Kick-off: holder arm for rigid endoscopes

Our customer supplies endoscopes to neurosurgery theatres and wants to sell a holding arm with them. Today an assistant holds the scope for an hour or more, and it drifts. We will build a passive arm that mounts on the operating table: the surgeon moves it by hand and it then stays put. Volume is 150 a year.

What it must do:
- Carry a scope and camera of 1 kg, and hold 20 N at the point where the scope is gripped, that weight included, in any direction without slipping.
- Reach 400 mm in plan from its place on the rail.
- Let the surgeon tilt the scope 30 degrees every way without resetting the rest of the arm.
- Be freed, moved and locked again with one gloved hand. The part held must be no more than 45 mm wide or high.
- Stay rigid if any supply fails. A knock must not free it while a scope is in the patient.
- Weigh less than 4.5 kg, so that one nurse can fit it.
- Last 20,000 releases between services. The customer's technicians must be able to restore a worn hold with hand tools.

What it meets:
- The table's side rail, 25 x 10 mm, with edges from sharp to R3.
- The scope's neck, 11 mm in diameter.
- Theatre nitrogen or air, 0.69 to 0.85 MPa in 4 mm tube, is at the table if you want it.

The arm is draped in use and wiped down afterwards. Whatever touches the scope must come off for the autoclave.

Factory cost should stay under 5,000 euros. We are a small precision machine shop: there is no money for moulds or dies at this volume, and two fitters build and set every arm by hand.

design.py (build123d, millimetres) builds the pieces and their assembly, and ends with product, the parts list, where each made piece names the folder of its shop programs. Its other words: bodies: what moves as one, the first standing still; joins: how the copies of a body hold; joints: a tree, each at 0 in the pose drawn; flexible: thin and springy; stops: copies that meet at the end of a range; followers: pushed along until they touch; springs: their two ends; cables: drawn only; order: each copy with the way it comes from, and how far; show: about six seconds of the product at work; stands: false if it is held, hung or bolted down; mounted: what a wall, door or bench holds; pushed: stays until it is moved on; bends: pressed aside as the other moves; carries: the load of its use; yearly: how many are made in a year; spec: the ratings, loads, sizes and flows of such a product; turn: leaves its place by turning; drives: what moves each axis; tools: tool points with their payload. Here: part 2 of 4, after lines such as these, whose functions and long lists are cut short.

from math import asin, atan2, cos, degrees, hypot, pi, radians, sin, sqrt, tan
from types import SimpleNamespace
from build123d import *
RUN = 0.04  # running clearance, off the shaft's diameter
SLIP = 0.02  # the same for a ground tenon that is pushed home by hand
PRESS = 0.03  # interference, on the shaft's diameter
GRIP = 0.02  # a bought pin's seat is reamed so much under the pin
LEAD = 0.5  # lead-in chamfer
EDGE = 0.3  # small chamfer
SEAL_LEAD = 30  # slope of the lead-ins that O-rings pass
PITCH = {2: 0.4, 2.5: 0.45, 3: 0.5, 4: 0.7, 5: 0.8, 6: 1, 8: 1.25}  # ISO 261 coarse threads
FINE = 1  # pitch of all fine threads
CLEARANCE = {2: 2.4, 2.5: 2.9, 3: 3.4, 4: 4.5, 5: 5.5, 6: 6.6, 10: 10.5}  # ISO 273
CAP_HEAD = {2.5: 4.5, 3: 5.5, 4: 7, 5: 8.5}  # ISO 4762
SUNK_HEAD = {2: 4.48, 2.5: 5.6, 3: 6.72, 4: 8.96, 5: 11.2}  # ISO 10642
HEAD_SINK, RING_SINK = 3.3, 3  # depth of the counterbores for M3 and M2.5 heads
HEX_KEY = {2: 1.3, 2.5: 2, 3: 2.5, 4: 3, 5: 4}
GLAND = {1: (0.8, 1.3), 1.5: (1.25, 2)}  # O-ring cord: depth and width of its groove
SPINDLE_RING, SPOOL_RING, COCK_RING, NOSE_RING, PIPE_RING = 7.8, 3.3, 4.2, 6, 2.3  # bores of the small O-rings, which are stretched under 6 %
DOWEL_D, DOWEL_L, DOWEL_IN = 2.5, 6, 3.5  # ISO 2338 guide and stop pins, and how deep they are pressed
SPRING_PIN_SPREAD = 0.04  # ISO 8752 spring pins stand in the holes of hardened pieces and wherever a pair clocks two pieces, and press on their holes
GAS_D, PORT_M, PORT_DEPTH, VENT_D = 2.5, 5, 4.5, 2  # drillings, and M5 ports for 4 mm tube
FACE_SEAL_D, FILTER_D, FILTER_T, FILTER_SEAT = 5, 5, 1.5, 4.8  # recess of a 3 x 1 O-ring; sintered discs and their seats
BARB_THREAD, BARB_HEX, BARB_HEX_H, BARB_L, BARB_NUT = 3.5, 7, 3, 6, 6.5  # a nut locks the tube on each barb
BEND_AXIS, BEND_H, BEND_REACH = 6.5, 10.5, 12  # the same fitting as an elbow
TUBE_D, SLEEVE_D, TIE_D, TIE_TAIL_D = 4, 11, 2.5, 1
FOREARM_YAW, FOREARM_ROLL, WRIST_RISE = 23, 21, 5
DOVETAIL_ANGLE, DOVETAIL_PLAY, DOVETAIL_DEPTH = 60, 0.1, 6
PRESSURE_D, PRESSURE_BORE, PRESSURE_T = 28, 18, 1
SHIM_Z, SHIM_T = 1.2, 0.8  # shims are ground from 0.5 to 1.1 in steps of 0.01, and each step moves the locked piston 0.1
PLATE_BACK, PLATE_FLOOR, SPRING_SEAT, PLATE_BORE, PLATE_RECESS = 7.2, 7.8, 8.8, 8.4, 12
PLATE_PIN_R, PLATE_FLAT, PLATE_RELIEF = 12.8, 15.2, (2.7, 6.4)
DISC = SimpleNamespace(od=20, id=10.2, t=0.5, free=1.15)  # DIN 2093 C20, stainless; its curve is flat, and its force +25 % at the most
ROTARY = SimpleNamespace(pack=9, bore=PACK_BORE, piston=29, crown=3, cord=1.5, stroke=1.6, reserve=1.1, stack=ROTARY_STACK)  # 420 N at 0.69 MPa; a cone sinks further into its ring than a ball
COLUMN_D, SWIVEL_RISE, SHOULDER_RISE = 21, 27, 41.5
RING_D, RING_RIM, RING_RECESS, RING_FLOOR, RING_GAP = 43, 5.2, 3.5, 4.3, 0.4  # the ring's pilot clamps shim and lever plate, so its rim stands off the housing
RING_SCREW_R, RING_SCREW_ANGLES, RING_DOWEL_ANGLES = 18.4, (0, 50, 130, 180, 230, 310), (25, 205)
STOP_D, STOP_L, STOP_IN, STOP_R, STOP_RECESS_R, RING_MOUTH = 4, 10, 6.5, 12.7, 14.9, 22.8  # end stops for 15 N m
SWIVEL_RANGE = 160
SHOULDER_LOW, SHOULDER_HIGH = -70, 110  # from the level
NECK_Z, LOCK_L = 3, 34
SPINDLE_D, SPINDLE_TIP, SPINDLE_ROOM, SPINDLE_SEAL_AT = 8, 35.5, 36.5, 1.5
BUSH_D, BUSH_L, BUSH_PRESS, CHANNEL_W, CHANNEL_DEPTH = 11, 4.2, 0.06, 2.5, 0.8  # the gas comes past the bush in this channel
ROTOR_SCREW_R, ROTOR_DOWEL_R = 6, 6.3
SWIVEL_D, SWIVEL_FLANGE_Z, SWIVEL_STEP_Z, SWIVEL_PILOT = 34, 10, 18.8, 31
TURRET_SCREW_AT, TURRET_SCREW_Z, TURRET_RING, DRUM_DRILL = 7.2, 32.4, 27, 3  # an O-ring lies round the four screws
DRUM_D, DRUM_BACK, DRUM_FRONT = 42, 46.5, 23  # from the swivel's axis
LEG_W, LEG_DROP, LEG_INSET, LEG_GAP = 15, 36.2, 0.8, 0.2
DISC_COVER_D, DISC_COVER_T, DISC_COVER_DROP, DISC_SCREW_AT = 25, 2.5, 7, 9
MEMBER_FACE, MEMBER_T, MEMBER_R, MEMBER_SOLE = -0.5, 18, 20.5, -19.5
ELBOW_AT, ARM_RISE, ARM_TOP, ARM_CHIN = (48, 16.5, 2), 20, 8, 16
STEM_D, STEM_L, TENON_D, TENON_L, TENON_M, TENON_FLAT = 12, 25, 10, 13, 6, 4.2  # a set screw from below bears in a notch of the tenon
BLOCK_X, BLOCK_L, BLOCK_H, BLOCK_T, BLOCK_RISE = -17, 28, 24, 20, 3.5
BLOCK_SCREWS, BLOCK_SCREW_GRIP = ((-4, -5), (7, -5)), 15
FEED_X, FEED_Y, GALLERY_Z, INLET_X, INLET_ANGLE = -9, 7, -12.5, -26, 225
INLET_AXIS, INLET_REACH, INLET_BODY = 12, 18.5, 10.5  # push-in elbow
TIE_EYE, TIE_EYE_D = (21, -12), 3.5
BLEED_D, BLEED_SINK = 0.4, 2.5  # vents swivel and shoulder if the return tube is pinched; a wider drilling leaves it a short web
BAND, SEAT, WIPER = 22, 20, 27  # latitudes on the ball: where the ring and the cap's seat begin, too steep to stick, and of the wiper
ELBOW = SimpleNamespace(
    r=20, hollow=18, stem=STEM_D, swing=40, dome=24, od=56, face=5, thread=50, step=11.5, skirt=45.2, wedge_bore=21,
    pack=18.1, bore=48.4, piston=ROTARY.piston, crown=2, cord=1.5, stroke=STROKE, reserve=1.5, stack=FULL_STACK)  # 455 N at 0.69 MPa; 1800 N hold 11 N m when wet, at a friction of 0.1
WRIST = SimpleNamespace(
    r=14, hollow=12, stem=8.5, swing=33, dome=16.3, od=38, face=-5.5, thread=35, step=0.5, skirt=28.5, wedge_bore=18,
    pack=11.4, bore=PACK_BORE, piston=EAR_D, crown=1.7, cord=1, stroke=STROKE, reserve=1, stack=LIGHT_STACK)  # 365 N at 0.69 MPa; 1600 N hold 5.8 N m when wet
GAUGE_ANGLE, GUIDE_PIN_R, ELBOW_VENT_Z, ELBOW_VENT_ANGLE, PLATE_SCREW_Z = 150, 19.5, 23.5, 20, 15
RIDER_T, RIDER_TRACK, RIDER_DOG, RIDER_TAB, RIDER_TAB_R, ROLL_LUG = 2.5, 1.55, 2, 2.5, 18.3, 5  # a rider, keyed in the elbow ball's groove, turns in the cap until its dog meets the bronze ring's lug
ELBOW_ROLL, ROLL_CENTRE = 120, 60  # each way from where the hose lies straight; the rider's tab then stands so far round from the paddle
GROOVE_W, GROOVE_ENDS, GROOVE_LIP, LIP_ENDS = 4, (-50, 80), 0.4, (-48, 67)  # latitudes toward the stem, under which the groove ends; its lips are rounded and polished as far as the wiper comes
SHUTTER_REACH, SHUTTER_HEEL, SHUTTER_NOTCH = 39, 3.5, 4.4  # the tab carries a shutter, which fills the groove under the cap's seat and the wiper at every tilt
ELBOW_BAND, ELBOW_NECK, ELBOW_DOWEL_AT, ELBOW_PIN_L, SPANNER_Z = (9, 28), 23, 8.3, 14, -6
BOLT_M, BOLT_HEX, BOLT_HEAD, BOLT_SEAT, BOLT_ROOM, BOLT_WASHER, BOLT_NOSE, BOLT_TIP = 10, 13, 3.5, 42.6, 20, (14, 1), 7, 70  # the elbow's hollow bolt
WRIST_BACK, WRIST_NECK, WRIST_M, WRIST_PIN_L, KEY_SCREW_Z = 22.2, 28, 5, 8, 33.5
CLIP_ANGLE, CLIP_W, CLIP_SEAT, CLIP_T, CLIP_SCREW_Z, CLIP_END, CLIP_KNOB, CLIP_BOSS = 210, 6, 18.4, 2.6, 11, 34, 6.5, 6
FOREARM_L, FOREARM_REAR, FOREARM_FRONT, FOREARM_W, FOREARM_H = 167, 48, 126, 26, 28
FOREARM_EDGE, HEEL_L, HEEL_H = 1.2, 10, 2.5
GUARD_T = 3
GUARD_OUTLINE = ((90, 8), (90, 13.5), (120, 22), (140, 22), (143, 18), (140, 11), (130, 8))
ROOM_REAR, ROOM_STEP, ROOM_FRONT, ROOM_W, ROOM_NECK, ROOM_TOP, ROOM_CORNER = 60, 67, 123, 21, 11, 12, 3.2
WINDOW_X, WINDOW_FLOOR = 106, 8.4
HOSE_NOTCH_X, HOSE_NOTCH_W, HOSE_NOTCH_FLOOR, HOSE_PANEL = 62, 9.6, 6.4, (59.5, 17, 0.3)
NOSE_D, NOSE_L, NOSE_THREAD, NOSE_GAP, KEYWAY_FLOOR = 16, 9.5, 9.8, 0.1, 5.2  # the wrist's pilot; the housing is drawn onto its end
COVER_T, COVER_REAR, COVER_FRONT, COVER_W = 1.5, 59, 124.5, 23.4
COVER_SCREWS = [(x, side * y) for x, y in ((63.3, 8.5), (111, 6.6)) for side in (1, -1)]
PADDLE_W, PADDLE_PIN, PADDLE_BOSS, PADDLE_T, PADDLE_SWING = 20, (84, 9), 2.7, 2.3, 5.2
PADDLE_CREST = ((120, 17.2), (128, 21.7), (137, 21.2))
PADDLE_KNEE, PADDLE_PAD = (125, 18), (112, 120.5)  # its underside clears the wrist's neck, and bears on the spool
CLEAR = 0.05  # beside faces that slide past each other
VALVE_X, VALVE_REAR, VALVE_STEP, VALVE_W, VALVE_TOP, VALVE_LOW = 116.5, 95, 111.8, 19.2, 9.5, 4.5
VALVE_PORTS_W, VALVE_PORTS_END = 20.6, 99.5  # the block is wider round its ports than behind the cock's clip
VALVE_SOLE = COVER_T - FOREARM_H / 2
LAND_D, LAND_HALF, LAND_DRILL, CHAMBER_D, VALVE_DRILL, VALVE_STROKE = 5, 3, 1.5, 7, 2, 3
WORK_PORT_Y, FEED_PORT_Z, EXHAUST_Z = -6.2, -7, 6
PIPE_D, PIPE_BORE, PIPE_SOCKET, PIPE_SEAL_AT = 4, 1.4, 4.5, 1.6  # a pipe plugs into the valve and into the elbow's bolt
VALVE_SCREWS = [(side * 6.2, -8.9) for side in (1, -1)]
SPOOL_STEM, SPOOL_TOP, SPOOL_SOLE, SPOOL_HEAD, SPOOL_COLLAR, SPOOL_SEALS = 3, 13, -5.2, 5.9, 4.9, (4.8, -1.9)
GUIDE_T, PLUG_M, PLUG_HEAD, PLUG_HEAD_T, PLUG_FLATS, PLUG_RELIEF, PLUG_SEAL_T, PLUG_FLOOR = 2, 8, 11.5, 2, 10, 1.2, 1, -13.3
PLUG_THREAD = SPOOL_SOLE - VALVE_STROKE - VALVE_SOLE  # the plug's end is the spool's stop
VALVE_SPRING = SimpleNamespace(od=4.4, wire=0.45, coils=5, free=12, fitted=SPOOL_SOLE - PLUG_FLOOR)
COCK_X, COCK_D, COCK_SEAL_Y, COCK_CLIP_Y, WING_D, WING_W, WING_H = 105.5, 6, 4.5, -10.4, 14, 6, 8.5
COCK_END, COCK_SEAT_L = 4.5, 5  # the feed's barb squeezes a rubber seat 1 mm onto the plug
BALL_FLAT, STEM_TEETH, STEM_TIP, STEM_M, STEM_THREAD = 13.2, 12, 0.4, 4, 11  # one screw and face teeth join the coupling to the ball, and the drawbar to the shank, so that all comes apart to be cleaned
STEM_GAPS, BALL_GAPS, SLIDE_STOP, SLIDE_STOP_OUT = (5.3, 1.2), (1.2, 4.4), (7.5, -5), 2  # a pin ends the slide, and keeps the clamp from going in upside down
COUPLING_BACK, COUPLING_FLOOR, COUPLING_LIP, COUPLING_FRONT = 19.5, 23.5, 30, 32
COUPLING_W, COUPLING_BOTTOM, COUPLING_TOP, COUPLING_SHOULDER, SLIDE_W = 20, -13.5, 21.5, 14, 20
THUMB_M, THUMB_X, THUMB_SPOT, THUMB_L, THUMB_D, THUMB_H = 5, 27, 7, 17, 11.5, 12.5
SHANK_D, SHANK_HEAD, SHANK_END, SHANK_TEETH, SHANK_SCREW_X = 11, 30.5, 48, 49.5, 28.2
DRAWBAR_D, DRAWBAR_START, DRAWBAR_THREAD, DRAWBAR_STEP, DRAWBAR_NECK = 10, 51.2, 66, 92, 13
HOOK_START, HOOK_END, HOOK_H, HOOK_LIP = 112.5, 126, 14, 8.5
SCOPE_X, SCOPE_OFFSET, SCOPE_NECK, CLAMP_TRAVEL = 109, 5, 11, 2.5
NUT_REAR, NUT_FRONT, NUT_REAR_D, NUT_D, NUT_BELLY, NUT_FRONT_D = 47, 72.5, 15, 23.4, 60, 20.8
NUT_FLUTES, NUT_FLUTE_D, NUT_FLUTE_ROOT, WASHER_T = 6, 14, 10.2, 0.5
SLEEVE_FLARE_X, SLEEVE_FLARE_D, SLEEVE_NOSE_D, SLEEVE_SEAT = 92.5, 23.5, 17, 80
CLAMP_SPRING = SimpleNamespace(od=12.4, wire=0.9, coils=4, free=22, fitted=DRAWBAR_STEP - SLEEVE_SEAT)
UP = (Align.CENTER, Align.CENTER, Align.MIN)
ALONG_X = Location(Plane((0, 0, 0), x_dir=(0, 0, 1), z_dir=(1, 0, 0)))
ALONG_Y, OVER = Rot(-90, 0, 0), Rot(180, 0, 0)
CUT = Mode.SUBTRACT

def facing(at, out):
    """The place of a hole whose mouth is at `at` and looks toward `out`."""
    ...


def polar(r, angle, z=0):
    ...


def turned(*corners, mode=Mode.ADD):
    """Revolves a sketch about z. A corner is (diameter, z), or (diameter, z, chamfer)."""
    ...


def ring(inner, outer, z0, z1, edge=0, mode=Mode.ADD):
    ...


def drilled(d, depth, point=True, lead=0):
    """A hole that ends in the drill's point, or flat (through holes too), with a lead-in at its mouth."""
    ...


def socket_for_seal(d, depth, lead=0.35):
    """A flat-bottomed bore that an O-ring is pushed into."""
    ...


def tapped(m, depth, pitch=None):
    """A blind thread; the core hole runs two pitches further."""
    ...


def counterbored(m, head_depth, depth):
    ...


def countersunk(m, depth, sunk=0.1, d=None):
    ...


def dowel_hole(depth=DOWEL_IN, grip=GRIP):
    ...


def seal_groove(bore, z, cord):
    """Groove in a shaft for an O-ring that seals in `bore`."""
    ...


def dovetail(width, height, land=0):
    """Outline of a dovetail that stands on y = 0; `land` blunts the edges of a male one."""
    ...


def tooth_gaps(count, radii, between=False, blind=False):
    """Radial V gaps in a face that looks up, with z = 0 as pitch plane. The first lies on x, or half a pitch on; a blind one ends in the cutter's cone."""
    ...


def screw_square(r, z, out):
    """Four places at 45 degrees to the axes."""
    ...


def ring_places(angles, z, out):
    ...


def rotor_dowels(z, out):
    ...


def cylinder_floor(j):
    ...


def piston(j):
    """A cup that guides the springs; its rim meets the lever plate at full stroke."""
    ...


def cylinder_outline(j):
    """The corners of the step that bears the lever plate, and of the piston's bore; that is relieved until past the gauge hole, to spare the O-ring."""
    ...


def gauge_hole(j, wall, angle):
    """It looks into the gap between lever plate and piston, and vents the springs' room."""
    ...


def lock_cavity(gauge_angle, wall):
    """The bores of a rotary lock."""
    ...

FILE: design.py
def make_swivel_housing():
    pilot, step, gland = SWIVEL_PILOT - RUN, (SWIVEL_D - SWIVEL_PILOT) / 2, LOCK_L - GLAND[1.5][0]
    with BuildPart() as housing:
        turned((0, RING_RIM), (RING_D, RING_RIM, EDGE), (RING_D, SWIVEL_FLANGE_Z, 0.8), (SWIVEL_D, SWIVEL_FLANGE_Z), (SWIVEL_D, SWIVEL_STEP_Z),
               (pilot, SWIVEL_STEP_Z + step), (pilot, gland, 0.2), (TURRET_RING, gland), (TURRET_RING, LOCK_L), (0, LOCK_L))
        lock_cavity(90, SWIVEL_D / 2)
        for angles, d in ((RING_SCREW_ANGLES, 2.5), (RING_DOWEL_ANGLES, DOWEL_D - GRIP)):
            with Locations(*ring_places(angles, SWIVEL_FLANGE_Z, 1)):
                drilled(d, SWIVEL_FLANGE_Z, point=False)
        with Locations(*screw_square(TURRET_SCREW_AT * sqrt(2), cylinder_floor(ROTARY), -1)):
            counterbored(2.5, TURRET_SCREW_Z - cylinder_floor(ROTARY), LOCK_L)
        with Locations((0, -SWIVEL_D / 2 - LEG_GAP / 2, RING_RIM)):  # the shoulder's leg keys in here
            Box(LEG_W + CLEAR, RING_D, SWIVEL_FLANGE_Z, align=(Align.CENTER, Align.MAX, Align.MIN), mode=CUT)
    return housing.part


DRUM_END, LEG_BACK = DRUM_BACK + DRUM_FRONT, DRUM_BACK + SWIVEL_D / 2 + LEG_GAP
DISC_SCREWS = [(side * DISC_SCREW_AT, -DISC_COVER_DROP, DRUM_END) for side in (1, -1)]


def make_shoulder_housing():
    seat = LOCK_L - SHOULDER_RISE
    with BuildPart() as housing:
        turned((0, RING_RIM), (DRUM_D, RING_RIM), (DRUM_D, DRUM_END, LEG_INSET), (0, DRUM_END))
        with BuildSketch(Plane.XY.offset(LEG_BACK)) as leg:
            Circle(DRUM_D / 2)
            Rectangle(LEG_W, LEG_DROP, align=(Align.CENTER, Align.MAX))
            fillet([v for v in leg.vertices() if -LEG_DROP + 1 < v.Y < -1], 2.2)
        extrude(amount=DRUM_END - LEG_INSET - LEG_BACK)
        lock_cavity(-90, DRUM_D / 2)
        with Locations(*ring_places(RING_SCREW_ANGLES, RING_RIM, -1)):
            tapped(2.5, 5)
        with Locations(*ring_places(RING_DOWEL_ANGLES, RING_RIM, -1)):
            dowel_hole()
        with Locations(facing((0, seat, DRUM_BACK), (0, -1, 0))):  # the swivel's spindle ends here, and takes its gas
            Cylinder(SWIVEL_PILOT / 2, DRUM_D, align=UP, mode=CUT)
            drilled(BUSH_D + 1, SPINDLE_ROOM - LOCK_L, point=False)
            drilled(GAS_D, -seat, point=False)
        with Locations(*[facing((x * TURRET_SCREW_AT, seat, DRUM_BACK + z * TURRET_SCREW_AT), (0, -1, 0)) for x in (1, -1) for z in (1, -1)]):
            tapped(2.5, 7.3)
        with Locations((0, 0, DRUM_END)):
            drilled(DRUM_DRILL, DRUM_END - LOCK_L, point=False)
            drilled(FACE_SEAL_D, GLAND[1][0], point=False)
        with Locations(*DISC_SCREWS):
            tapped(2, 4.3)
    return housing.part


def make_disc_cover():
    with BuildPart() as cover:
        turned((0, 0), (DISC_COVER_D, 0), (DISC_COVER_D, DISC_COVER_T, 0.6), (0, DISC_COVER_T))
        with Locations(*[(x, 0, DISC_COVER_T) for x, _, _ in DISC_SCREWS]):
            countersunk(2, DISC_COVER_T)
    return cover.part


# Upper member
STEM_AXES = Pos(*ELBOW_AT) * Rot(0, 0, ARM_RISE) * Rot(0, -FOREARM_YAW, 0)  # the elbow ball's stem runs along -x
MEMBER_BACK = MEMBER_FACE - MEMBER_T
MEMBER_STOPS = [polar(STOP_R, angle, MEMBER_FACE) for angle in (180 + SWIVEL_RANGE - SHOULDER_HIGH, 180 - SWIVEL_RANGE - SHOULDER_LOW)]
MEMBER_PORTS = [facing((x, MEMBER_SOLE, GALLERY_Z), (0, -1, 0)) for x in (FEED_X, 0)]  # feed, return
TENON_SCREW = STEM_AXES * facing((-STEM_L - TENON_L / 2, -TENON_FLAT, 0), (0, -1, 0))


def make_upper_member():
    along, across = polar(1, ARM_RISE), polar(1, ARM_RISE + 90)
    top, chin, flat = Vector(ELBOW_AT[:2]) + across * ARM_TOP, Vector(ARM_CHIN, MEMBER_SOLE), sqrt(MEMBER_R**2 - BLOCK_X**2)
    with BuildPart() as member:
        with BuildSketch(Plane.XY.offset(MEMBER_BACK)) as outline:
            with BuildLine():
                reach = top.dot(along) - sqrt(MEMBER_R**2 - top.dot(across) ** 2)
                valley = top - along * reach
                Polyline((BLOCK_X, flat), (BLOCK_X, -flat), (BLOCK_X + 3, MEMBER_SOLE), chin, chin + along * 30, top - along * 15, valley)
                RadiusArc(valley, (BLOCK_X, flat), -MEMBER_R)
            make_face()
            fillet(outline.vertices().sort_by_distance(valley)[0], 4.2)
        extrude(amount=MEMBER_T)
        with Locations(STEM_AXES * Pos(-STEM_L, 0, 0)):
            Box(60, 100, 100, align=(Align.MIN, Align.CENTER, Align.CENTER), mode=CUT)
        turned((0, MEMBER_FACE), (COLUMN_D, MEMBER_FACE), (COLUMN_D, NECK_Z, EDGE), (0, NECK_Z))
        with Locations(STEM_AXES * facing((-STEM_L, 0, 0), (1, 0, 0))):
            drilled(TENON_D, TENON_L + 0.5, point=False, lead=EDGE)
        with Locations(TENON_SCREW * Pos(0, 0, MEMBER_R)):
            drilled(TENON_M, MEMBER_R + 1, point=False)
        with Locations(*screw_square(ROTOR_SCREW_R, MEMBER_BACK, -1)):
            counterbored(3, HEAD_SINK, NECK_Z - MEMBER_BACK)
        with Locations(*rotor_dowels(NECK_Z, 1)):
            dowel_hole()
        with Locations(*MEMBER_STOPS):
            drilled(STOP_D - GRIP, STOP_IN + 0.6)
        with Locations((0, 0, NECK_Z)):
            drilled(GAS_D, NECK_Z - GALLERY_Z + 1)
        for port, reach in zip(MEMBER_PORTS, (FEED_Y + 1, 0)):
            with Locations(port):
                tapped(PORT_M, PORT_DEPTH)
                drilled(GAS_D, reach - MEMBER_SOLE)
        with Locations(facing((BLOCK_X, FEED_Y, GALLERY_Z), (-1, 0, 0))):
            drilled(GAS_D, FEED_X - BLOCK_X)
        with Locations(*[facing((BLOCK_X, y, z), (-1, 0, 0)) for y, z in BLOCK_SCREWS]):
            tapped(3, 6)
        with Locations(facing((*TIE_EYE, MEMBER_BACK), (0, 0, -1))):
            drilled(TIE_EYE_D, MEMBER_T, point=False)
        with Locations(facing((0, 0, MEMBER_BACK), (0, 0, -1))):  # the bleed, into the return gallery
            drilled(VENT_D, BLEED_SINK)
            drilled(BLEED_D, GALLERY_Z - MEMBER_BACK, point=False)
    return member.part


def make_inlet_block():
    back = MEMBER_FACE - BLOCK_T
    with BuildPart() as block:
        with BuildSketch(Plane.XY.offset(back)):
            with Locations((BLOCK_X - BLOCK_L / 2, BLOCK_RISE)):
                RectangleRounded(BLOCK_L, BLOCK_H, 0.8)
        extrude(amount=BLOCK_T)
        chamfer(block.edges().filter_by(Plane.XY), LEAD)
        with Locations(*[facing((BLOCK_X - BLOCK_L, y, z), (-1, 0, 0)) for y, z in BLOCK_SCREWS]):
            counterbored(3, BLOCK_L - BLOCK_SCREW_GRIP, BLOCK_L)
        with Locations(facing((INLET_X, FEED_Y, back), (0, 0, -1))):
            tapped(PORT_M, PORT_DEPTH + 0.5)
            drilled(PORT_M - PITCH[PORT_M], GALLERY_Z - back + 1.5)
        with Locations(facing((BLOCK_X, FEED_Y, GALLERY_Z), (1, 0, 0))):
            drilled(FILTER_D + 2, GLAND[1][0], point=False)
            drilled(FILTER_SEAT, GLAND[1][0] + FILTER_T, point=False)
            drilled(GAS_D, BLOCK_X - INLET_X, point=False)
    return block.part


# Ball locks
def mouth_corner(j, r):
    """Diameter and height at which the stem, swung right over, leaves a sphere of radius r."""
    angle = radians(j.swing) + asin((j.stem / 2 + 0.1) / r)
    return 2 * r * sin(angle), -r * cos(angle)


def wiper_place(j):
    """Bore and height of the O-ring that wipes the ball, and the diameter of its groove."""
    d = 2 * j.r * cos(radians(WIPER))
    return round(2 * d - 1) / 2, -j.r * sin(radians(WIPER)), round(d + 2 * GLAND[1][0], 1)


def ball(j):
    """A ball with a flat where it is parted off."""
    Sphere(j.r)
    split(bisect_by=Plane.XY.offset(-sqrt(j.r**2 - j.hollow**2 / 4)))


GROOVE = Plane((0, 0, 0), x_dir=(0, -1, 0), z_dir=(-1, 0, 0))  # in the elbow ball; angles are latitudes
LIP_CENTRE = Vector(sqrt((ELBOW.r - GROOVE_LIP) ** 2 - (GROOVE_W / 2 + GROOVE_LIP) ** 2), GROOVE_W / 2 + GROOVE_LIP)  # radius, and distance from the groove's middle


def ball_groove():
    """A half-round groove that follows the ball's surface."""
    path, (rear, front) = [polar(RIDER_TAB_R, a) for a in (GROOVE_ENDS[0], 0, GROOVE_ENDS[1])], [polar(ELBOW.r, a) for a in GROOVE_ENDS]
    with BuildPart(mode=Mode.PRIVATE) as groove:
        with BuildSketch(GROOVE):
            with BuildLine():
                ThreePointArc(*path)
                Polyline(path[-1], front, (ELBOW.dome, front.Y), (ELBOW.dome, rear.Y), rear, path[0])
            make_face()
            offset(amount=GROOVE_W / 2)
        extrude(amount=GROOVE_W / 2, both=True)
        fillet(groove.edges().filter_by(GROOVE), GROOVE_W / 2 - CLEAR)
    add(groove.part, mode=CUT)
    with BuildPart(mode=Mode.PRIVATE) as lips:
        with BuildSketch(Plane.XZ.rotated((0, 0, LIP_ENDS[0]))):
            with Locations((LIP_CENTRE.X + 0.05, 0)):
                Rectangle(1, 2 * LIP_CENTRE.Y, align=(Align.MIN, Align.CENTER))
            with Locations((LIP_CENTRE.X, 0)), GridLocations(0, 2 * LIP_CENTRE.Y, 1, 2):
                Circle(GROOVE_LIP, mode=CUT)
        revolve(axis=Axis.Z, revolution_arc=LIP_ENDS[1] - LIP_ENDS[0])
    add(GROOVE * lips.part, mode=CUT)


def make_elbow_ball():
    tenon, end = TENON_D - SLIP, STEM_L + TENON_L
    with BuildPart() as part:
        ball(ELBOW)
        turned((0, 0), (STEM_D, 0), (STEM_D, STEM_L), (tenon, STEM_L), (tenon, end, LEAD), (0, end))
        with Locations(facing((0, 0, -ELBOW.r), (0, 0, -1))):
            drilled(ELBOW.hollow - 2, ELBOW.r + 6)
        ball_groove()
        with Locations((0, -TENON_FLAT, STEM_L + TENON_L / 2)):
            Box(TENON_D, 2, TENON_M + 0.5, align=(Align.CENTER, Align.MAX, Align.CENTER), mode=CUT)
    return part.part


def make_ball_shutter():
    """It lies flush in the elbow ball's groove. The rider's tab, on x, has room to twist in its notch."""
    with BuildPart() as shutter:
        with BuildSketch(Plane.XZ) as section:
            SlotCenterPoint((ELBOW.r, 0), (RIDER_TAB_R, 0), GROOVE_W - 2 * RUN)
        revolve(axis=Axis.Z, revolution_arc=SHUTTER_REACH)
        extrude(section.sketch, amount=SHUTTER_HEEL, dir=(0, -1, 0))
        Sphere(ELBOW.r - RUN, rotation=(0, 0, 180), mode=Mode.INTERSECT)
        with BuildSketch():
            with Locations((RIDER_TAB_R - 0.3, 0)):
                RectangleRounded(GROOVE_W, SHUTTER_NOTCH, 0.55, align=(Align.MIN, Align.CENTER))
        extrude(amount=GROOVE_W, both=True, mode=CUT)
    return shutter.part


def make_wrist_ball():
    with BuildPart() as part:
        ball(WRIST)
        split(bisect_by=Plane.XY.offset(BALL_FLAT), keep=Keep.BOTTOM)
        with Locations((0, 0, BALL_FLAT)):
            tapped(STEM_M, STEM_THREAD)
        with Locations((0, 0, BALL_FLAT - STEM_TIP)):
            tooth_gaps(STEM_TEETH, BALL_GAPS, blind=True)
    return part.part


def ball_cap(j):
    """Its skirt clamps the shim and the lever plate."""
    (inner, z_inner), (outer, z_outer) = mouth_corner(j, j.r), mouth_corner(j, j.dome)
    seat, (_, z_wiper, groove), width = -j.r * sin(radians(SEAT)), wiper_place(j), GLAND[1][1] + 0.3
    skirt, end, heel = j.bore - 0.1, j.pack + SHIM_Z, j.step - LEAD
    with BuildPart() as cap:
        Sphere(j.dome)
        split(bisect_by=Plane.XY.offset(min(j.face, 0)), keep=Keep.BOTTOM)
        if j.face > 0:
            Cylinder(j.dome, j.face, align=UP)
        turned((0, j.face), (j.thread, j.face, 0.6), (j.thread, heel, 0.6), (skirt, heel), (skirt, end, EDGE), (0, end))
        Sphere(j.r, mode=CUT)
        turned((0, z_inner), (inner, z_inner), (outer, z_outer), (2 * j.dome, z_outer), (2 * j.dome, -j.dome), (0, -j.dome), mode=CUT)
        turned((0, seat), (2 * j.r * cos(radians(SEAT)), seat), (2 * j.r + 0.5, seat + 1.5), (2 * j.r + 0.5, end), (0, end), mode=CUT)
        ring(0, groove, z_wiper - width / 2, z_wiper + width / 2, mode=CUT)
        with Locations((0, 0, end)):
            drilled(j.skirt, end + RIDER_TRACK, point=False, lead=LEAD)
        if j.face > 0:
            with Locations(*[facing((side * sqrt(j.dome**2 - SPANNER_Z**2), 0, SPANNER_Z), (side, 0, 0)) for side in (1, -1)]):
                drilled(2.5, 1.5)  # for a hook spanner
        else:
            with Locations(*[facing((side * 15.7, 0, j.face), (0, 0, -1)) for side in (1, -1)]):
                drilled(1.5, 2)  # for a pin spanner
    return cap.part


def wedge_band(j):
    """Diameter and height at which the ring begins to bear on the ball."""
    return 2 * j.r * cos(radians(BAND)), j.r * sin(radians(BAND))


def make_wrist_wedge():
    j, d, (_, low) = WRIST, WRIST.skirt - 2 * RUN, wedge_band(WRIST)
    with BuildPart() as part:
        turned((j.wedge_bore, low), (d, low, EDGE), (d, j.pack, EDGE), (j.wedge_bore, j.pack))
        Sphere(j.r, mode=CUT)
        with BuildSketch(Plane.XY.offset(j.pack)):  # the key pin's notch
            SlotCenterPoint((0, d / 2), (0, PLATE_PIN_R), DOWEL_D + 0.1)
        extrude(amount=-2, mode=CUT)
    return part.part


WEDGE_RIM, ELBOW_PIN_Z = ELBOW.pack + PRESSURE_T / 2, ELBOW.pack + PLATE_BACK + DOWEL_IN - ELBOW_PIN_L


def sector(half_angle, reach, middle=0):
    """The corners of a sector."""
    return [Vector(0, 0), *[polar(reach, middle + k * half_angle / 2) for k in (-2, -1, 1, 2)]]


def make_elbow_wedge():
    j, d, (band, low) = ELBOW, ELBOW.skirt - 2 * RUN, wedge_band(ELBOW)
    bore, seat, foot = 2 * j.r + 0.5, PRESSURE_D + 0.4, RIDER_TRACK + RIDER_DOG
    with BuildPart() as part:
        turned((j.wedge_bore, low), (band, low), (bore, low - 1.5), (bore, foot), (d, foot), (d, WEDGE_RIM, EDGE), (seat, WEDGE_RIM), (seat, j.pack), (j.wedge_bore, j.pack))
        Sphere(j.r, mode=CUT)
        with BuildSketch(Plane.XY.offset(foot)):  # the lug that stops the rider
            Circle(d / 2)
            Circle(bore / 2, mode=CUT)
            Polygon(*sector(ROLL_LUG, d, ROLL_CENTRE + 180), align=None, mode=Mode.INTERSECT)
        extrude(amount=-RIDER_DOG)
        with Locations((GUIDE_PIN_R, 0, WEDGE_RIM)):
            drilled(DOWEL_D + 0.1, WEDGE_RIM - ELBOW_PIN_Z + 0.5)
    return part.part


def make_roll_rider():
    inner, outer = ELBOW.r + 0.2, ELBOW.skirt / 2 - 0.05
    with BuildPart() as rider:
        with BuildSketch() as outline:
            Circle(outer)
            Circle(inner, mode=CUT)
            with Locations((RIDER_TAB_R, 0)):
                Rectangle(inner + 1 - RIDER_TAB_R, RIDER_TAB, align=(Align.MIN, Align.CENTER))
            fillet([v for v in outline.vertices() if RIDER_TAB_R + 1 < v.X < inner and abs(v.Y) < RIDER_TAB], 0.8)
        extrude(amount=RIDER_T / 2, both=True)
        with BuildSketch(Plane.XY.offset(RIDER_T / 2)):
            Circle(outer)
            Circle(inner, mode=CUT)
            Polygon(*sector(180 - ELBOW_ROLL - ROLL_LUG, 2 * outer), align=None, mode=Mode.INTERSECT)
        extrude(amount=RIDER_DOG)
    return rider.part


def make_elbow_bolt():
    """It holds the elbow's housing on the forearm, and brings the gas."""
    head, seat = BOLT_SEAT - BOLT_WASHER[1] - BOLT_HEAD, BOLT_SEAT - BOLT_WASHER[1]
    with BuildPart() as bolt:
        turned((0, seat), (BOLT_M, seat), (BOLT_M, ROOM_REAR, 0.6), (BOLT_NOSE, ROOM_REAR), (BOLT_NOSE, BOLT_TIP, EDGE), (0, BOLT_TIP))
        with BuildSketch(Plane.XY.offset(head)):
            RegularPolygon(BOLT_HEX / 2, 6, major_radius=False)
        extrude(amount=BOLT_HEAD)
        with Locations((0, 0, BOLT_TIP)):
            socket_for_seal(PIPE_D, PIPE_SOCKET)
            drilled(GAS_D, BOLT_TIP - head, point=False)
    return bolt.part


def ball_cavity(j):
    relief = j.step - 1.5 * FINE
    turned((0, j.face), (j.thread, j.face), (j.thread, relief), (j.thread + 0.2, relief), (j.thread + 0.2, j.step), (j.bore, j.step, EDGE), *cylinder_outline(j), mode=CUT)
    gauge_hole(j, j.od / 2, GAUGE_ANGLE)


def make_elbow_housing():
    j, (rear, front) = ELBOW, ELBOW_BAND
    with BuildPart() as housing:
        with BuildSketch(Plane.XZ):
            with BuildLine():
                Polyline((ELBOW_NECK / 2, FOREARM_REAR), (0, FOREARM_REAR), (0, j.face), (j.thread / 2 + 1.2, j.face), (j.od / 2, rear), (j.od / 2, front - 0.6),
                         (j.od / 2 - 0.6, front), (j.od / 2 - 1.4, front), (j.od / 2 - 1.4, front + 1), (ELBOW_NECK / 2 + 3, FOREARM_REAR - 7))
                SagittaArc((ELBOW_NECK / 2 + 3, FOREARM_REAR - 7), (ELBOW_NECK / 2, FOREARM_REAR), 0.7)
            make_face()
        revolve(axis=Axis.Z)
        ball_cavity(j)
        with Locations(facing(polar(j.od / 2, ELBOW_VENT_ANGLE, ELBOW_VENT_Z), polar(1, ELBOW_VENT_ANGLE))):
            drilled(VENT_D, j.od / 2 - j.bore / 2 + 1, point=False)
        with Locations(facing((0, 0, cylinder_floor(j)), (0, 0, -1))):
            drilled(BOLT_ROOM, BOLT_SEAT - cylinder_floor(j), point=False)
            drilled(CLEARANCE[BOLT_M], FOREARM_REAR, point=False)
        with Locations(facing((GUIDE_PIN_R, 0, j.pack + PLATE_BACK), (0, 0, -1))):
            dowel_hole()
        with Locations(*[(0, side * ELBOW_DOWEL_AT, FOREARM_REAR) for side in (1, -1)]):
            dowel_hole(DOWEL_L - DOWEL_IN + 0.2, grip=0)
    return housing.part


def make_wrist_housing():
    j, end = WRIST, FOREARM_L - FOREARM_FRONT - NOSE_GAP
    with BuildPart() as housing:
        turned((0, j.face), (j.od, j.face, LEAD), (j.od, WRIST_BACK - 2.8), (j.od - 3.6, WRIST_BACK), (WRIST_NECK, WRIST_BACK), (WRIST_NECK, end, LEAD), (0, end))
        ball_cavity(j)
        with Locations(facing((j.od / 2, 0, PLATE_SCREW_Z), (1, 0, 0))):
            drilled(3, j.od / 2 - PLATE_FLAT, point=False)
        with Locations((0, 0, end)):
            drilled(NOSE_D, NOSE_L - NOSE_GAP, point=False, lead=LEAD)
        with Locations(facing((0, 0, cylinder_floor(j)), (0, 0, -1))):
            countersunk(WRIST_M, NOSE_L)
        with Locations(facing((WRIST_NECK / 2, 0, KEY_SCREW_Z), (1, 0, 0))):
            countersunk(3, WRIST_NECK / 2, sunk=0.45, d=3)
        with Locations(Rot(0, 0, CLIP_ANGLE)):
            with BuildSketch(Plane.YZ.offset(CLIP_SEAT)):
                SlotCenterPoint((0, WRIST_BACK), (0, CLIP_SCREW_Z - CLIP_W / 2), CLIP_W + 0.2)
            seat = extrude(amount=CLIP_T, mode=Mode.PRIVATE)
            add(seat, mode=CUT)
            with Locations(facing((CLIP_SEAT, 0, CLIP_SCREW_Z), (1, 0, 0))):
                drilled(2, CLIP_SEAT - j.bore / 2 + 1, point=False)
    return housing.part


def make_drape_clip():
    """A gathered fold of the drape, or the camera's 4 mm cable, snaps through the 3.2 mm gap under its knob."""
    nose, boss = CLIP_SCREW_Z - CLIP_W / 2, CLIP_BOSS
    with BuildPart() as clip:
        with BuildSketch(Plane.XZ) as outline:
            Polygon((0, nose), (boss, nose), (boss, nose + CLIP_W), (CLIP_T, nose + CLIP_W + 3), (CLIP_T, CLIP_END), (0, CLIP_END), align=None)
            with Locations((CLIP_T, CLIP_END)):
                Circle(CLIP_KNOB / 2 + 0.5)
            fillet([v for v in outline.vertices() if nose + CLIP_W + 1 < v.Y < CLIP_END - 1], 2.2)
        extrude(amount=CLIP_W / 2, both=True)
        with Locations(facing((boss, 0, CLIP_SCREW_Z), (1, 0, 0))):
            countersunk(2, boss)
    return clip.part


def make_elbow_cap():
    return ball_cap(ELBOW)


def make_wrist_cap():
    return ball_cap(WRIST)


def make_elbow_cup():
    return piston(ELBOW)


def make_wrist_cup():
    return piston(WRIST)


# Forearm
COCK_STOP = (COCK_X - (WING_W + DOWEL_D) / 2, -FOREARM_W / 2, FEED_PORT_Z + (WING_W + DOWEL_D) / 2)
EDGE_END = GUARD_OUTLINE[0][0] - 3.5  # the chamfers beside the paddle's face run out here

def make_forearm():
    half, top, nose = FOREARM_W / 2, FOREARM_H / 2, FOREARM_FRONT + NOSE_L
    with BuildPart() as arm:
        with BuildSketch(Plane.XZ):
            Polygon((FOREARM_REAR, top), (FOREARM_REAR, HEEL_H - top), (FOREARM_REAR + HEEL_L, -top), (FOREARM_FRONT, -top), (FOREARM_FRONT, top), align=None)
        extrude(amount=half, both=True)
        with BuildSketch(Plane.XZ.offset(half), Plane.XZ.offset(-half - GUARD_T)) as guard:
            Polygon(*GUARD_OUTLINE, align=None)
            fillet(guard.vertices(), 1.5)
        extrude(amount=GUARD_T)
        with BuildSketch(Plane.YZ):
            with Locations(*[(side * (half + 0.5), top) for side in (1, -1)]):
                RegularPolygon(FOREARM_EDGE + 0.5, 4)
        extrude(amount=EDGE_END, mode=CUT)
        with Locations(*[(EDGE_END, side * (half + 0.5), top) for side in (1, -1)]):
            turned((0, 0), (2 * FOREARM_EDGE + 1, 0), (0, -FOREARM_EDGE - 0.5), mode=CUT)
        with Locations(facing((FOREARM_FRONT, 0, 0), (1, 0, 0))):
            turned((0, 0), (NOSE_D - RUN, 0), (NOSE_D - RUN, NOSE_L, LEAD), (0, NOSE_L))
        with BuildSketch(Plane.XY.offset(-top)) as room:  # room of the valve and the tubes
            for rear, width in ((ROOM_REAR, ROOM_NECK), (ROOM_STEP, ROOM_W)):
                with Locations(((rear + ROOM_FRONT) / 2, 0)):
                    RectangleRounded(ROOM_FRONT - rear, width, ROOM_CORNER)
        extrude(amount=top + ROOM_TOP, mode=CUT)
        with BuildSketch(Plane.XY.offset(-top)):
            add(cover_outline(0.2))
        extrude(amount=COVER_T, mode=CUT)
        with BuildSketch(Plane.XY.offset(WINDOW_FLOOR)):  # the paddle's window
            with Locations(((WINDOW_X + nose) / 2, 0)):
                RectangleRounded(nose - WINDOW_X, ROOM_W, 2.1)
        extrude(amount=top, mode=CUT)
        for reach, width, depth in ((HOSE_NOTCH_X, HOSE_NOTCH_W, top - HOSE_NOTCH_FLOOR), HOSE_PANEL):  # the tubes' way in
            with BuildSketch(Plane.XY.offset(top)):
                with Locations((FOREARM_REAR, 0)):
                    RectangleRounded(2 * (reach - FOREARM_REAR), width, 2.1)
            extrude(amount=-depth, mode=CUT)
        with Locations(facing((FOREARM_REAR, 0, 0), (-1, 0, 0))):
            drilled(BOLT_M, ROOM_STEP - FOREARM_REAR, point=False)
        with Locations(*[facing((FOREARM_REAR, side * ELBOW_DOWEL_AT, 0), (-1, 0, 0)) for side in (1, -1)]):
            dowel_hole()
        with Locations(facing((nose, 0, 0), (1, 0, 0))):
            drilled(NOSE_RING + 2, GLAND[1][0], point=False)
            tapped(WRIST_M, NOSE_THREAD)
            drilled(GAS_D, nose - ROOM_FRONT, point=False)
        with BuildSketch(Plane.XY.offset(KEYWAY_FLOOR)):  # the wrist's key screw slides in here
            SlotCenterPoint((nose, 0), (FOREARM_L - KEY_SCREW_Z - 0.3, 0), 3)
        extrude(amount=NOSE_D / 2 - KEYWAY_FLOOR, mode=CUT)
        with Locations(*[facing((FOREARM_FRONT, y, z), (1, 0, 0)) for y, z in VALVE_SCREWS]):
            drilled(CLEARANCE[2.5], FOREARM_FRONT - ROOM_FRONT + 1, point=False, lead=(SUNK_HEAD[2.5] - CLEARANCE[2.5]) / 2 + 0.05)
        with Locations(*[facing((x, y, VALVE_SOLE), (0, 0, -1)) for x, y in COVER_SCREWS[:2]]):
            tapped(2.5, 5.3)
        with Locations(facing((PADDLE_PIN[0], -half, PADDLE_PIN[1]), (0, -1, 0))):
            drilled(DOWEL_D - GRIP, FOREARM_W, point=False)
        with BuildSketch(Plane.XZ):  # open toward the cover, so that the valve goes in with its cock and fittings on
            SlotCenterPoint((COCK_X, -top), (COCK_X, FEED_PORT_Z), COCK_D + 0.3)
        extrude(amount=half, mode=CUT)
        with Locations(facing(COCK_STOP, (0, -1, 0))):
            drilled(DOWEL_D - GRIP, half, point=False)
    return arm.part


def cover_outline(play=0):
    with BuildSketch(mode=Mode.PRIVATE) as outline:
        with Locations(((COVER_REAR + COVER_FRONT) / 2, 0)):
            RectangleRounded(COVER_FRONT - COVER_REAR + play, COVER_W - 0.2 + play, ROOM_CORNER)
    return outline.sketch


def make_forearm_cover():
    with BuildPart() as cover:
        with BuildSketch():
            add(cover_outline(-0.2))
            with Locations(*COVER_SCREWS):
                Circle(CLEARANCE[2.5] / 2, mode=CUT)
            with Locations((VALVE_X, 0)):
                Circle(PLUG_HEAD / 2 + 0.25, mode=CUT)
        extrude(amount=COVER_T)
    return cover.part


def make_paddle():
    (x, z), (start, crest, tip) = PADDLE_PIN, PADDLE_CREST
    heel, toe = [(px, SPOOL_TOP) for px in PADDLE_PAD]
    with BuildPart() as paddle:
        with BuildSketch(Plane.XZ) as outline:
            with BuildLine():
                Polyline((x, z + PADDLE_BOSS), (WINDOW_X - 0.5, ROOM_TOP), (WINDOW_X + 1.8, ROOM_TOP), (WINDOW_X + 1.8, FOREARM_H / 2), start)
                ThreePointArc(start, crest, tip)
                Polyline(tip, (tip[0], tip[1] - PADDLE_T), PADDLE_KNEE, toe, heel, (WINDOW_X + 1.5, z), (x, z - PADDLE_BOSS))
                ThreePointArc((x, z - PADDLE_BOSS), (x - PADDLE_BOSS, z), (x, z + PADDLE_BOSS))
            make_face()
            fillet([v for v in outline.vertices() if v.X > tip[0] - 0.1], 1)
            fillet([outline.vertices().sort_by_distance(p)[0] for p in ((WINDOW_X + 1.8, ROOM_TOP), start, PADDLE_KNEE, heel)], 1.6)
        extrude(amount=PADDLE_W / 2, both=True)
        with Locations(facing((x, PADDLE_W / 2, z), (0, 1, 0))):
            drilled(DOWEL_D + 0.1, PADDLE_W, point=False)
    return paddle.part


VALVE_PORTS = [facing((VALVE_REAR, y, z), (-1, 0, 0)) for y, z in ((0, FEED_PORT_Z), (WORK_PORT_Y, 0))]  # feed, return
VALVE_CONE = (CHAMBER_D - LAND_D) / 2 / tan(radians(SEAL_LEAD))
PIPE_ENDS = (BOLT_TIP - PIPE_SOCKET + 0.2, VALVE_REAR + PIPE_SOCKET - 0.2)
PIPE_SEALS = (PIPE_ENDS[0] + PIPE_SEAL_AT, PIPE_ENDS[1] - PIPE_SEAL_AT)


def make_valve_block():
    half = VALVE_W / 2
    with BuildPart() as block:
        with BuildSketch(Plane.XY.offset(VALVE_SOLE)) as plan:
            flank = [(VALVE_REAR, VALVE_PORTS_W / 2), (VALVE_PORTS_END, VALVE_PORTS_W / 2), (VALVE_PORTS_END + 1.4, half), (ROOM_FRONT, half)]
            Polygon(*[(x, -y) for x, y in flank], *flank[::-1], align=None)
            chamfer(plan.vertices().group_by(Axis.X)[-1], 2)
        extrude(amount=VALVE_TOP - VALVE_SOLE)
        with Locations((VALVE_STEP, 0, VALVE_LOW)):
            Box(VALVE_STEP, VALVE_PORTS_W, VALVE_TOP, align=(Align.MAX, Align.CENTER, Align.MIN), mode=CUT)
        with Locations((VALVE_X, 0, 0)):  # exhaust chamber, land, feed chamber
            turned((0, VALVE_TOP), (CHAMBER_D, VALVE_TOP), (CHAMBER_D, LAND_HALF + VALVE_CONE), (LAND_D, LAND_HALF), (LAND_D, -LAND_HALF),
                   (CHAMBER_D, -LAND_HALF - VALVE_CONE), (CHAMBER_D, VALVE_SOLE), (0, VALVE_SOLE), mode=CUT)
        with Locations(facing((VALVE_X, 0, VALVE_SOLE), (0, 0, -1))):
            drilled(PLUG_M, PLUG_THREAD + FINE, point=False)
        with Locations(*VALVE_PORTS):
            tapped(PORT_M, PORT_DEPTH - 0.3)
            drilled(VALVE_DRILL, VALVE_X - VALVE_REAR)
        with Locations(facing((VALVE_REAR, 0, 0), (-1, 0, 0))):  # to the elbow
            socket_for_seal(PIPE_D, PIPE_SOCKET)
            drilled(VALVE_DRILL, VALVE_X - LAND_D - VALVE_REAR)
        with Locations(VALVE_PORTS[0]):  # room of the cock's seat
            drilled(PORT_M - PITCH[PORT_M], COCK_X - VALVE_REAR, point=False)
        with Locations(facing((VALVE_X, half, 0), (0, 1, 0))):  # cross gallery, plugged
            drilled(LAND_DRILL, half - WORK_PORT_Y + 1)
            tapped(3, 3.9)
        with Locations(facing((VALVE_X, half, EXHAUST_Z), (0, 1, 0))):
            drilled(VALVE_DRILL, half, point=False)
            drilled(FILTER_SEAT, FILTER_T, point=False)
        with Locations(facing((ROOM_FRONT, 0, 0), (1, 0, 0))):  # to the wrist
            drilled(LAND_DRILL, ROOM_FRONT - VALVE_X + LAND_D + 1, point=False)
            drilled(FACE_SEAL_D, GLAND[1][0], point=False)
        with Locations(facing((COCK_X, -half, FEED_PORT_Z), (0, -1, 0))):
            drilled(COCK_D, half + COCK_END + 1, lead=LEAD)
        with Locations(*[facing((ROOM_FRONT, y, z), (1, 0, 0)) for y, z in VALVE_SCREWS]):
            tapped(2.5, 5.7)
        with Locations(*[facing((x, y, VALVE_SOLE), (0, 0, -1)) for x, y in COVER_SCREWS[2:]]):
            tapped(2.5, 5.3)
    return block.part


def make_spool():
    """At rest the lower O-ring shuts the feed and the upper stands clear, so that the brakes vent; pressed, they change over."""
    (upper, lower), collar, guide, run = SPOOL_SEALS, GLAND[1][1] / 2 + 0.6, LAND_D - RUN, 0.5 / tan(radians(SEAL_LEAD))
    with BuildPart() as spool:
        turned((0, SPOOL_SOLE), (SPOOL_HEAD, SPOOL_SOLE, EDGE), (SPOOL_HEAD, -LAND_HALF - (SPOOL_HEAD - LAND_D) * run), (guide, RUN * run - LAND_HALF), (guide, lower),
               (SPOOL_COLLAR, lower), (SPOOL_COLLAR, lower + collar, EDGE), (SPOOL_STEM, lower + collar), (SPOOL_STEM, upper - collar), (SPOOL_COLLAR, upper - collar, EDGE),
               (SPOOL_COLLAR, upper + collar), (SPOOL_STEM - RUN, upper + collar), (SPOOL_STEM - RUN, SPOOL_TOP, LEAD), (0, SPOOL_TOP))
        for z in SPOOL_SEALS:
            seal_groove(LAND_D, z, 1)
    return spool.part


def make_transfer_pipe():
    (start, end), d = PIPE_ENDS, PIPE_D - RUN
    with BuildPart() as pipe:
        turned((PIPE_BORE, start), (d, start, EDGE), (d, end, EDGE), (PIPE_BORE, end))
        for z in PIPE_SEALS:
            seal_groove(PIPE_D, z, 1)
    return pipe.part


def make_spool_guide():
    with BuildPart() as guide:
        ring(SPOOL_STEM, CHAMBER_D + PRESS, VALVE_TOP - GUIDE_T, VALVE_TOP, edge=0.2)
    return guide.part


def make_valve_plug():
    seat, stop = VALVE_SOLE - PLUG_SEAL_T, VALVE_SOLE + PLUG_THREAD
    bore, relief = VALVE_SPRING.od + 0.1, PLUG_M - 1.4
    with BuildPart() as plug:
        turned((0, seat - PLUG_HEAD_T), (PLUG_HEAD, seat - PLUG_HEAD_T, EDGE), (PLUG_HEAD, seat), (relief, seat), (relief, seat + PLUG_RELIEF), (PLUG_M, seat + PLUG_RELIEF),
               (PLUG_M, stop, LEAD), (bore, stop), (bore, PLUG_FLOOR), (0, PLUG_FLOOR))
        with Locations(*[(0, side * PLUG_FLATS, seat - PLUG_HEAD_T) for side in (1, -1)]):
            Box(PLUG_HEAD, PLUG_FLATS, PLUG_HEAD_T - 0.5, align=UP, mode=CUT)
    return plug.part


def make_lock_cock():
    """A quarter turn shuts the feed, so that a knock on the paddle frees nothing. z runs outward from the forearm's middle."""
    d, wall, end = COCK_D - RUN, FOREARM_W / 2 + CLEAR, -COCK_END
    with BuildPart() as cock:
        turned((0, end), (d, end, LEAD), (d, wall), (WING_D, wall), (WING_D, wall + WING_H, 1.5), (0, wall + WING_H))
        seal_groove(COCK_D, COCK_SEAL_Y, 1)
        ring(4, COCK_D, -COCK_CLIP_Y - 0.75, -COCK_CLIP_Y, mode=CUT)  # DIN 6799 clip
        with Locations(*[(side * WING_W, 0, wall) for side in (1, -1)]):
            Box(WING_W, WING_D, WING_H, align=UP, mode=CUT)
        with Locations(facing((COCK_D / 2, 0, 0), (1, 0, 0))):
            drilled(VALVE_DRILL, COCK_D, point=False)
        with Locations((0, 0, wall + WING_H)):
            drilled(3, 1)
    return cock.part


# Coupling and scope clamp
COUPLING_TEETH = ALONG_X * Pos(0, 0, BALL_FLAT - STEM_TIP) * OVER
DRAWBAR_TEETH = Pos(0, 0, SHANK_TEETH) * OVER


def make_coupling():
    flank = SLIDE_W / 2 - DOVETAIL_DEPTH / tan(radians(DOVETAIL_ANGLE))
    with BuildPart() as coupling:
        with BuildSketch(Plane.XZ) as outline:
            Polygon((COUPLING_BACK, COUPLING_BOTTOM), (COUPLING_LIP, COUPLING_BOTTOM), (COUPLING_LIP, 0), (COUPLING_FRONT, 0), (COUPLING_FRONT, COUPLING_TOP),
                    (COUPLING_FLOOR - 0.5, COUPLING_TOP), (COUPLING_BACK, COUPLING_SHOULDER), align=None)
            fillet([v for v in outline.vertices() if abs(v.Y) > 1], 0.8)
        extrude(amount=COUPLING_W / 2, both=True)
        with BuildSketch(Plane((COUPLING_FLOOR, 0, 0), x_dir=(0, 0, 1), z_dir=(0, 1, 0))):
            Polygon(*dovetail(SLIDE_W, DOVETAIL_DEPTH), align=None)
            Rectangle(2 * flank, COUPLING_FRONT, align=(Align.CENTER, Align.MIN))
        extrude(amount=COUPLING_W, both=True, mode=CUT)
        with Locations(ALONG_X):
            ring(0, WRIST.stem, BALL_FLAT - 2 * STEM_TIP, COUPLING_BACK)
        with Locations(facing((COUPLING_FLOOR, 0, 0), (1, 0, 0))):
            countersunk(STEM_M, COUPLING_FLOOR, sunk=0.2)
        with Locations(COUPLING_TEETH):
            tooth_gaps(STEM_TEETH, STEM_GAPS, between=True)
        with Locations(facing((COUPLING_FLOOR, *SLIDE_STOP), (1, 0, 0))):
            drilled(DOWEL_D - GRIP, COUPLING_FLOOR - COUPLING_BACK, point=False)
        with Locations((THUMB_X, 0, COUPLING_TOP)):
            drilled(THUMB_M, COUPLING_TOP, point=False)
    return coupling.part


def make_thumbscrew():
    with BuildPart() as screw:
        turned((0, -THUMB_L), (THUMB_M, -THUMB_L, 1), (THUMB_M, 0), (THUMB_D, 0, 0.8), (THUMB_D, THUMB_H, 0.8), (0, THUMB_H))
    return screw.part


def make_clamp_shank():
    """z runs along the clamp, x upward."""
    with BuildPart() as shank:
        with BuildSketch(Plane.XZ):
            with Locations((0, COUPLING_FLOOR)):
                Polygon(*dovetail(SLIDE_W - DOVETAIL_PLAY, SHANK_HEAD - COUPLING_FLOOR, land=0.6), align=None)
        extrude(amount=COUPLING_W / 2, both=True)
        turned((0, SHANK_HEAD), (SHANK_D, SHANK_HEAD), (SHANK_D, SHANK_END, EDGE), (WRIST.stem, SHANK_END), (WRIST.stem, SHANK_TEETH + STEM_TIP), (0, SHANK_TEETH + STEM_TIP))
        with Locations(facing((0, 0, COUPLING_FLOOR), (0, 0, -1))):
            counterbored(STEM_M, SHANK_SCREW_X - COUPLING_FLOOR, SHANK_END)
        with Locations((0, 0, SHANK_TEETH)):
            tooth_gaps(STEM_TEETH, STEM_GAPS)
        with BuildSketch(Plane.XY.offset(COUPLING_FLOOR)):  # ends on the coupling's stop pin
            SlotCenterPoint((SLIDE_STOP[1], -COUPLING_W / 2), (SLIDE_STOP[1], -SLIDE_STOP[0] - 0.1), DOWEL_D + 0.2)
        extrude(amount=SLIDE_STOP_OUT + 0.3, mode=CUT)
        with Locations(facing((THUMB_SPOT, 0, THUMB_X), (1, 0, 0))):
            Cylinder(THUMB_M / 2 + 0.25, SLIDE_W, align=UP, mode=CUT)  # the thumbscrew seats here
    return shank.part


def make_drawbar():
    start, neck = SHANK_TEETH - STEM_TIP, DRAWBAR_NECK - RUN
    with BuildPart() as bar:
        turned((0, start), (WRIST.stem, start), (WRIST.stem, DRAWBAR_START), (DRAWBAR_D, DRAWBAR_START + 0.75), (DRAWBAR_D, DRAWBAR_STEP), (neck, DRAWBAR_STEP, EDGE), (neck, HOOK_START), (0, HOOK_START))
        with BuildSketch(Plane.XY.offset(HOOK_START)):
            with Locations((0, (HOOK_LIP - DRAWBAR_NECK / 2 - 0.5) / 2)):
                RectangleRounded(HOOK_H, HOOK_LIP + DRAWBAR_NECK / 2 + 0.5, 1.5)
        extrude(amount=HOOK_END - HOOK_START)
        chamfer(bar.faces().sort_by(Axis.Z)[-1].edges(), 0.8)
        with BuildSketch(Plane.YZ):  # the scope's seat; behind it there is room to lift the scope over the lip
            with Locations((SCOPE_OFFSET, SCOPE_X - CLAMP_TRAVEL / 2)):
                SlotCenterToCenter(CLAMP_TRAVEL, SCOPE_NECK, rotation=90)
            with Locations((SCOPE_OFFSET, SCOPE_X - CLAMP_TRAVEL)):
                Rectangle(SCOPE_NECK, SCOPE_NECK, align=(Align.MIN, Align.CENTER))
        extrude(amount=HOOK_H, both=True, mode=CUT)
        with Locations(facing((0, 0, start), (0, 0, -1))):
            tapped(STEM_M, STEM_THREAD)
        with Locations(DRAWBAR_TEETH):
            tooth_gaps(STEM_TEETH, STEM_GAPS, between=True)
    return bar.part


def make_clamp_nut():
    stop = SHANK_END + CLAMP_TRAVEL
    with BuildPart() as nut:
        with BuildSketch(Plane.XZ):
            with BuildLine():
                Polyline((NUT_FRONT_D / 2, NUT_FRONT), (0, NUT_FRONT), (0, NUT_REAR), (NUT_REAR_D / 2, NUT_REAR))
                crown = TangentArc((NUT_D / 2, NUT_BELLY), (NUT_REAR_D / 2, NUT_REAR), tangent=(0, -1))
                TangentArc(crown @ 0, (NUT_FRONT_D / 2, NUT_FRONT), tangent=(0, 1))
            make_face()
        revolve(axis=Axis.Z)
        turned((0, NUT_REAR), (SHANK_D + 0.2, NUT_REAR), (SHANK_D + 0.2, stop), (DRAWBAR_D, stop), (DRAWBAR_D, DRAWBAR_THREAD - 2), (DRAWBAR_D + 0.4, DRAWBAR_THREAD - 2),
               (DRAWBAR_D + 0.4, NUT_FRONT), (0, NUT_FRONT), mode=CUT)
        with Locations((0, 0, NUT_REAR)), PolarLocations(NUT_FLUTE_ROOT + NUT_FLUTE_D / 2, NUT_FLUTES, 30):
            Cylinder(NUT_FLUTE_D / 2, NUT_FRONT - NUT_REAR, align=UP, mode=CUT)
    return nut.part


def make_clamp_sleeve():
    rear, nose = NUT_FRONT + WASHER_T, SCOPE_X - SCOPE_NECK / 2
    with BuildPart() as sleeve:
        with BuildSketch(Plane.XZ):
            with BuildLine():
                Polyline((SLEEVE_FLARE_D / 2, SLEEVE_FLARE_X), (SLEEVE_NOSE_D / 2, nose), (0, nose), (0, rear), (NUT_FRONT_D / 2, rear))
                TangentArc((NUT_FRONT_D / 2, rear), (SLEEVE_FLARE_D / 2, SLEEVE_FLARE_X), tangent=(0, 1))
            make_face()
        revolve(axis=Axis.Z)
        with Locations((0, 0, nose)):
            drilled(DRAWBAR_NECK, nose - SLEEVE_SEAT, point=False, lead=EDGE)
            drilled(DRAWBAR_D + 0.2, nose - rear, point=False)
    return sleeve.part


def coil_spring(s):
    with BuildPart() as spring:
        ring(s.od - 2 * s.wire, s.od, 0, s.fitted)
    return spring.part


def make_valve_spring():
    return coil_spring(VALVE_SPRING)


def make_clamp_spring():
    return coil_spring(CLAMP_SPRING)


# Bought parts
def hex_socket(z, across, depth):
    with BuildSketch(Plane.XY.offset(z), mode=Mode.PRIVATE) as key:
        RegularPolygon(across / 2, 6, major_radius=False)
    extrude(key.sketch, amount=-depth, mode=CUT)


def cap_screw(m, length):
    with BuildPart() as screw:
        turned((0, -length), (m, -length, 0.12 * m), (m, 0), (CAP_HEAD[m], 0), (CAP_HEAD[m], m, 0.1 * m), (0, m))
        hex_socket(m, HEX_KEY[m], 0.55 * m)
    return screw.part


def sunk_screw(m, length):
    with BuildPart() as screw:
        turned((0, -length), (m, -length, 0.1 * m), (m, (m - SUNK_HEAD[m]) / 2), (SUNK_HEAD[m], 0), (0, 0))
        hex_socket(0, 0.65 * m, 0.44 * m)
    return screw.part


def button_screw(m, length):
    with BuildPart() as screw:
        turned((0, -length), (m, -length, 0.12 * m), (m, 0), (1.88 * m, 0), (1.88 * m, 0.1 * m), (1.5 * m, 0.38 * m), (0.8 * m, 0.56 * m), (0, 0.56 * m))
        hex_socket(0.56 * m, 0.6 * m, 0.4 * m)
    return screw.part


def set_screw(m, length):
    with BuildPart() as screw:
        turned((0, -length), (m, -length, 0.12 * m), (m, 0), (0, 0))
        hex_socket(0, m / 2, 0.39 * length)
    return screw.part


def dowel(d, length):
    with BuildPart() as pin:
        turned((0, 0), (d, 0, d / 10), (d, length, d / 10), (0, length))
    return pin.part


def slit_tube(inner, outer, length, slit):
    with BuildPart() as tube:
        turned((inner, 0), (outer, 0, 0.2), (outer, length, 0.2), (inner, length))
        Box(slit, outer, length, align=(Align.CENTER, Align.MAX, Align.MIN), mode=CUT)
    return tube.part


def spring_pin(length):
    return slit_tube(DOWEL_D - 1, DOWEL_D + SPRING_PIN_SPREAD, length, 0.3)


def vented_screw(m, length):
    with BuildPart() as screw:
        add(sunk_screw(m, length))
        drilled(LAND_DRILL, length, point=False)
    return screw.part


def washer(inner, outer, thickness):
    with BuildPart() as part:
        ring(inner, outer, 0, thickness)
    return part.part


def o_ring(bore, cord):
    with BuildPart() as part:
        Torus((bore + cord) / 2, cord / 2)
    return part.part


def disc_spring(s):
    """A disc spring as it is pressed when the joint is locked."""
    with BuildPart() as disc:
        turned((DISC.od, 0), (DISC.od, DISC.t), (DISC.id, s.fitted), (DISC.id, s.fitted - DISC.t))
    return disc.part


def stacked(s, foot):
    """The places of a stack's discs, face to face."""
    return [foot * (Pos(0, 0, (k + 1) * s.fitted) * OVER if k % 2 else Pos(0, 0, k * s.fitted)) for k in range(s.count)]


def barb_foot():
    with BuildSketch(mode=Mode.PRIVATE) as flats:
        RegularPolygon(BARB_HEX / 2, 6, major_radius=False, rotation=0)
    extrude(flats.sketch, amount=BARB_HEX_H)
    turned((0, -BARB_THREAD), (PORT_M, -BARB_THREAD, LEAD), (PORT_M, 0), (0, 0))


def barb_nut(start, end):
    turned((0, start), (BARB_NUT, start), (BARB_NUT, end, LEAD), (TUBE_D + 0.1, end), (TUBE_D + 0.1, end - 1), (0, end - 1))


def make_hose_barb():
    with BuildPart() as barb:
        barb_foot()
        barb_nut(BARB_HEX_H, BARB_HEX_H + BARB_L)
        Cylinder(0.9, 4 * BARB_L, mode=CUT)
    return barb.part


def make_hose_elbow():
    with BuildPart() as elbow:
        barb_foot()
        turned((0, BARB_HEX_H), (BARB_HEX, BARB_HEX_H), (BARB_HEX, BEND_H, LEAD), (0, BEND_H))
        with Locations(facing((0, 0, BEND_AXIS), (1, 0, 0))):
            barb_nut(0, BEND_REACH)
            Cylinder(0.9, BEND_REACH, align=UP, mode=CUT)
        with Locations(facing((0, 0, -BARB_THREAD), (0, 0, -1))):
            drilled(VALVE_DRILL, BARB_THREAD + BEND_AXIS + 1.2, point=False)
    return elbow.part


def make_inlet_elbow():
    with BuildPart() as elbow:
        with BuildSketch():
            RegularPolygon(4, 6, major_radius=False)
        extrude(amount=4)
        turned((0, -4), (PORT_M, -4, LEAD), (PORT_M, 4), (INLET_BODY, 4), (INLET_BODY, INLET_AXIS + 5.5, 2), (0, INLET_AXIS + 5.5))
        with Locations(facing((0, 0, INLET_AXIS), (1, 0, 0))):
            turned((0, 0), (INLET_BODY - 0.5, 0), (INLET_BODY - 0.5, INLET_REACH - 2, 0.6), (8, INLET_REACH - 2), (8, INLET_REACH), (0, INLET_REACH))
        with Locations(facing((INLET_REACH, 0, INLET_AXIS), (1, 0, 0))):
            drilled(TUBE_D + 0.2, 15, point=False)
            drilled(GAS_D, INLET_REACH, point=False)
        with Locations(facing((0, 0, -4), (0, 0, -1))):
            drilled(GAS_D, INLET_AXIS + 5.5, point=False)
    return elbow.part


def make_sintered_disc():
    with BuildPart() as disc:
        Cylinder(FILTER_D / 2, FILTER_T, align=UP)
        with PolarLocations(0.6, 3):  # its pores
            Cylinder(0.45, FILTER_T, align=UP, mode=CUT)
    return disc.part
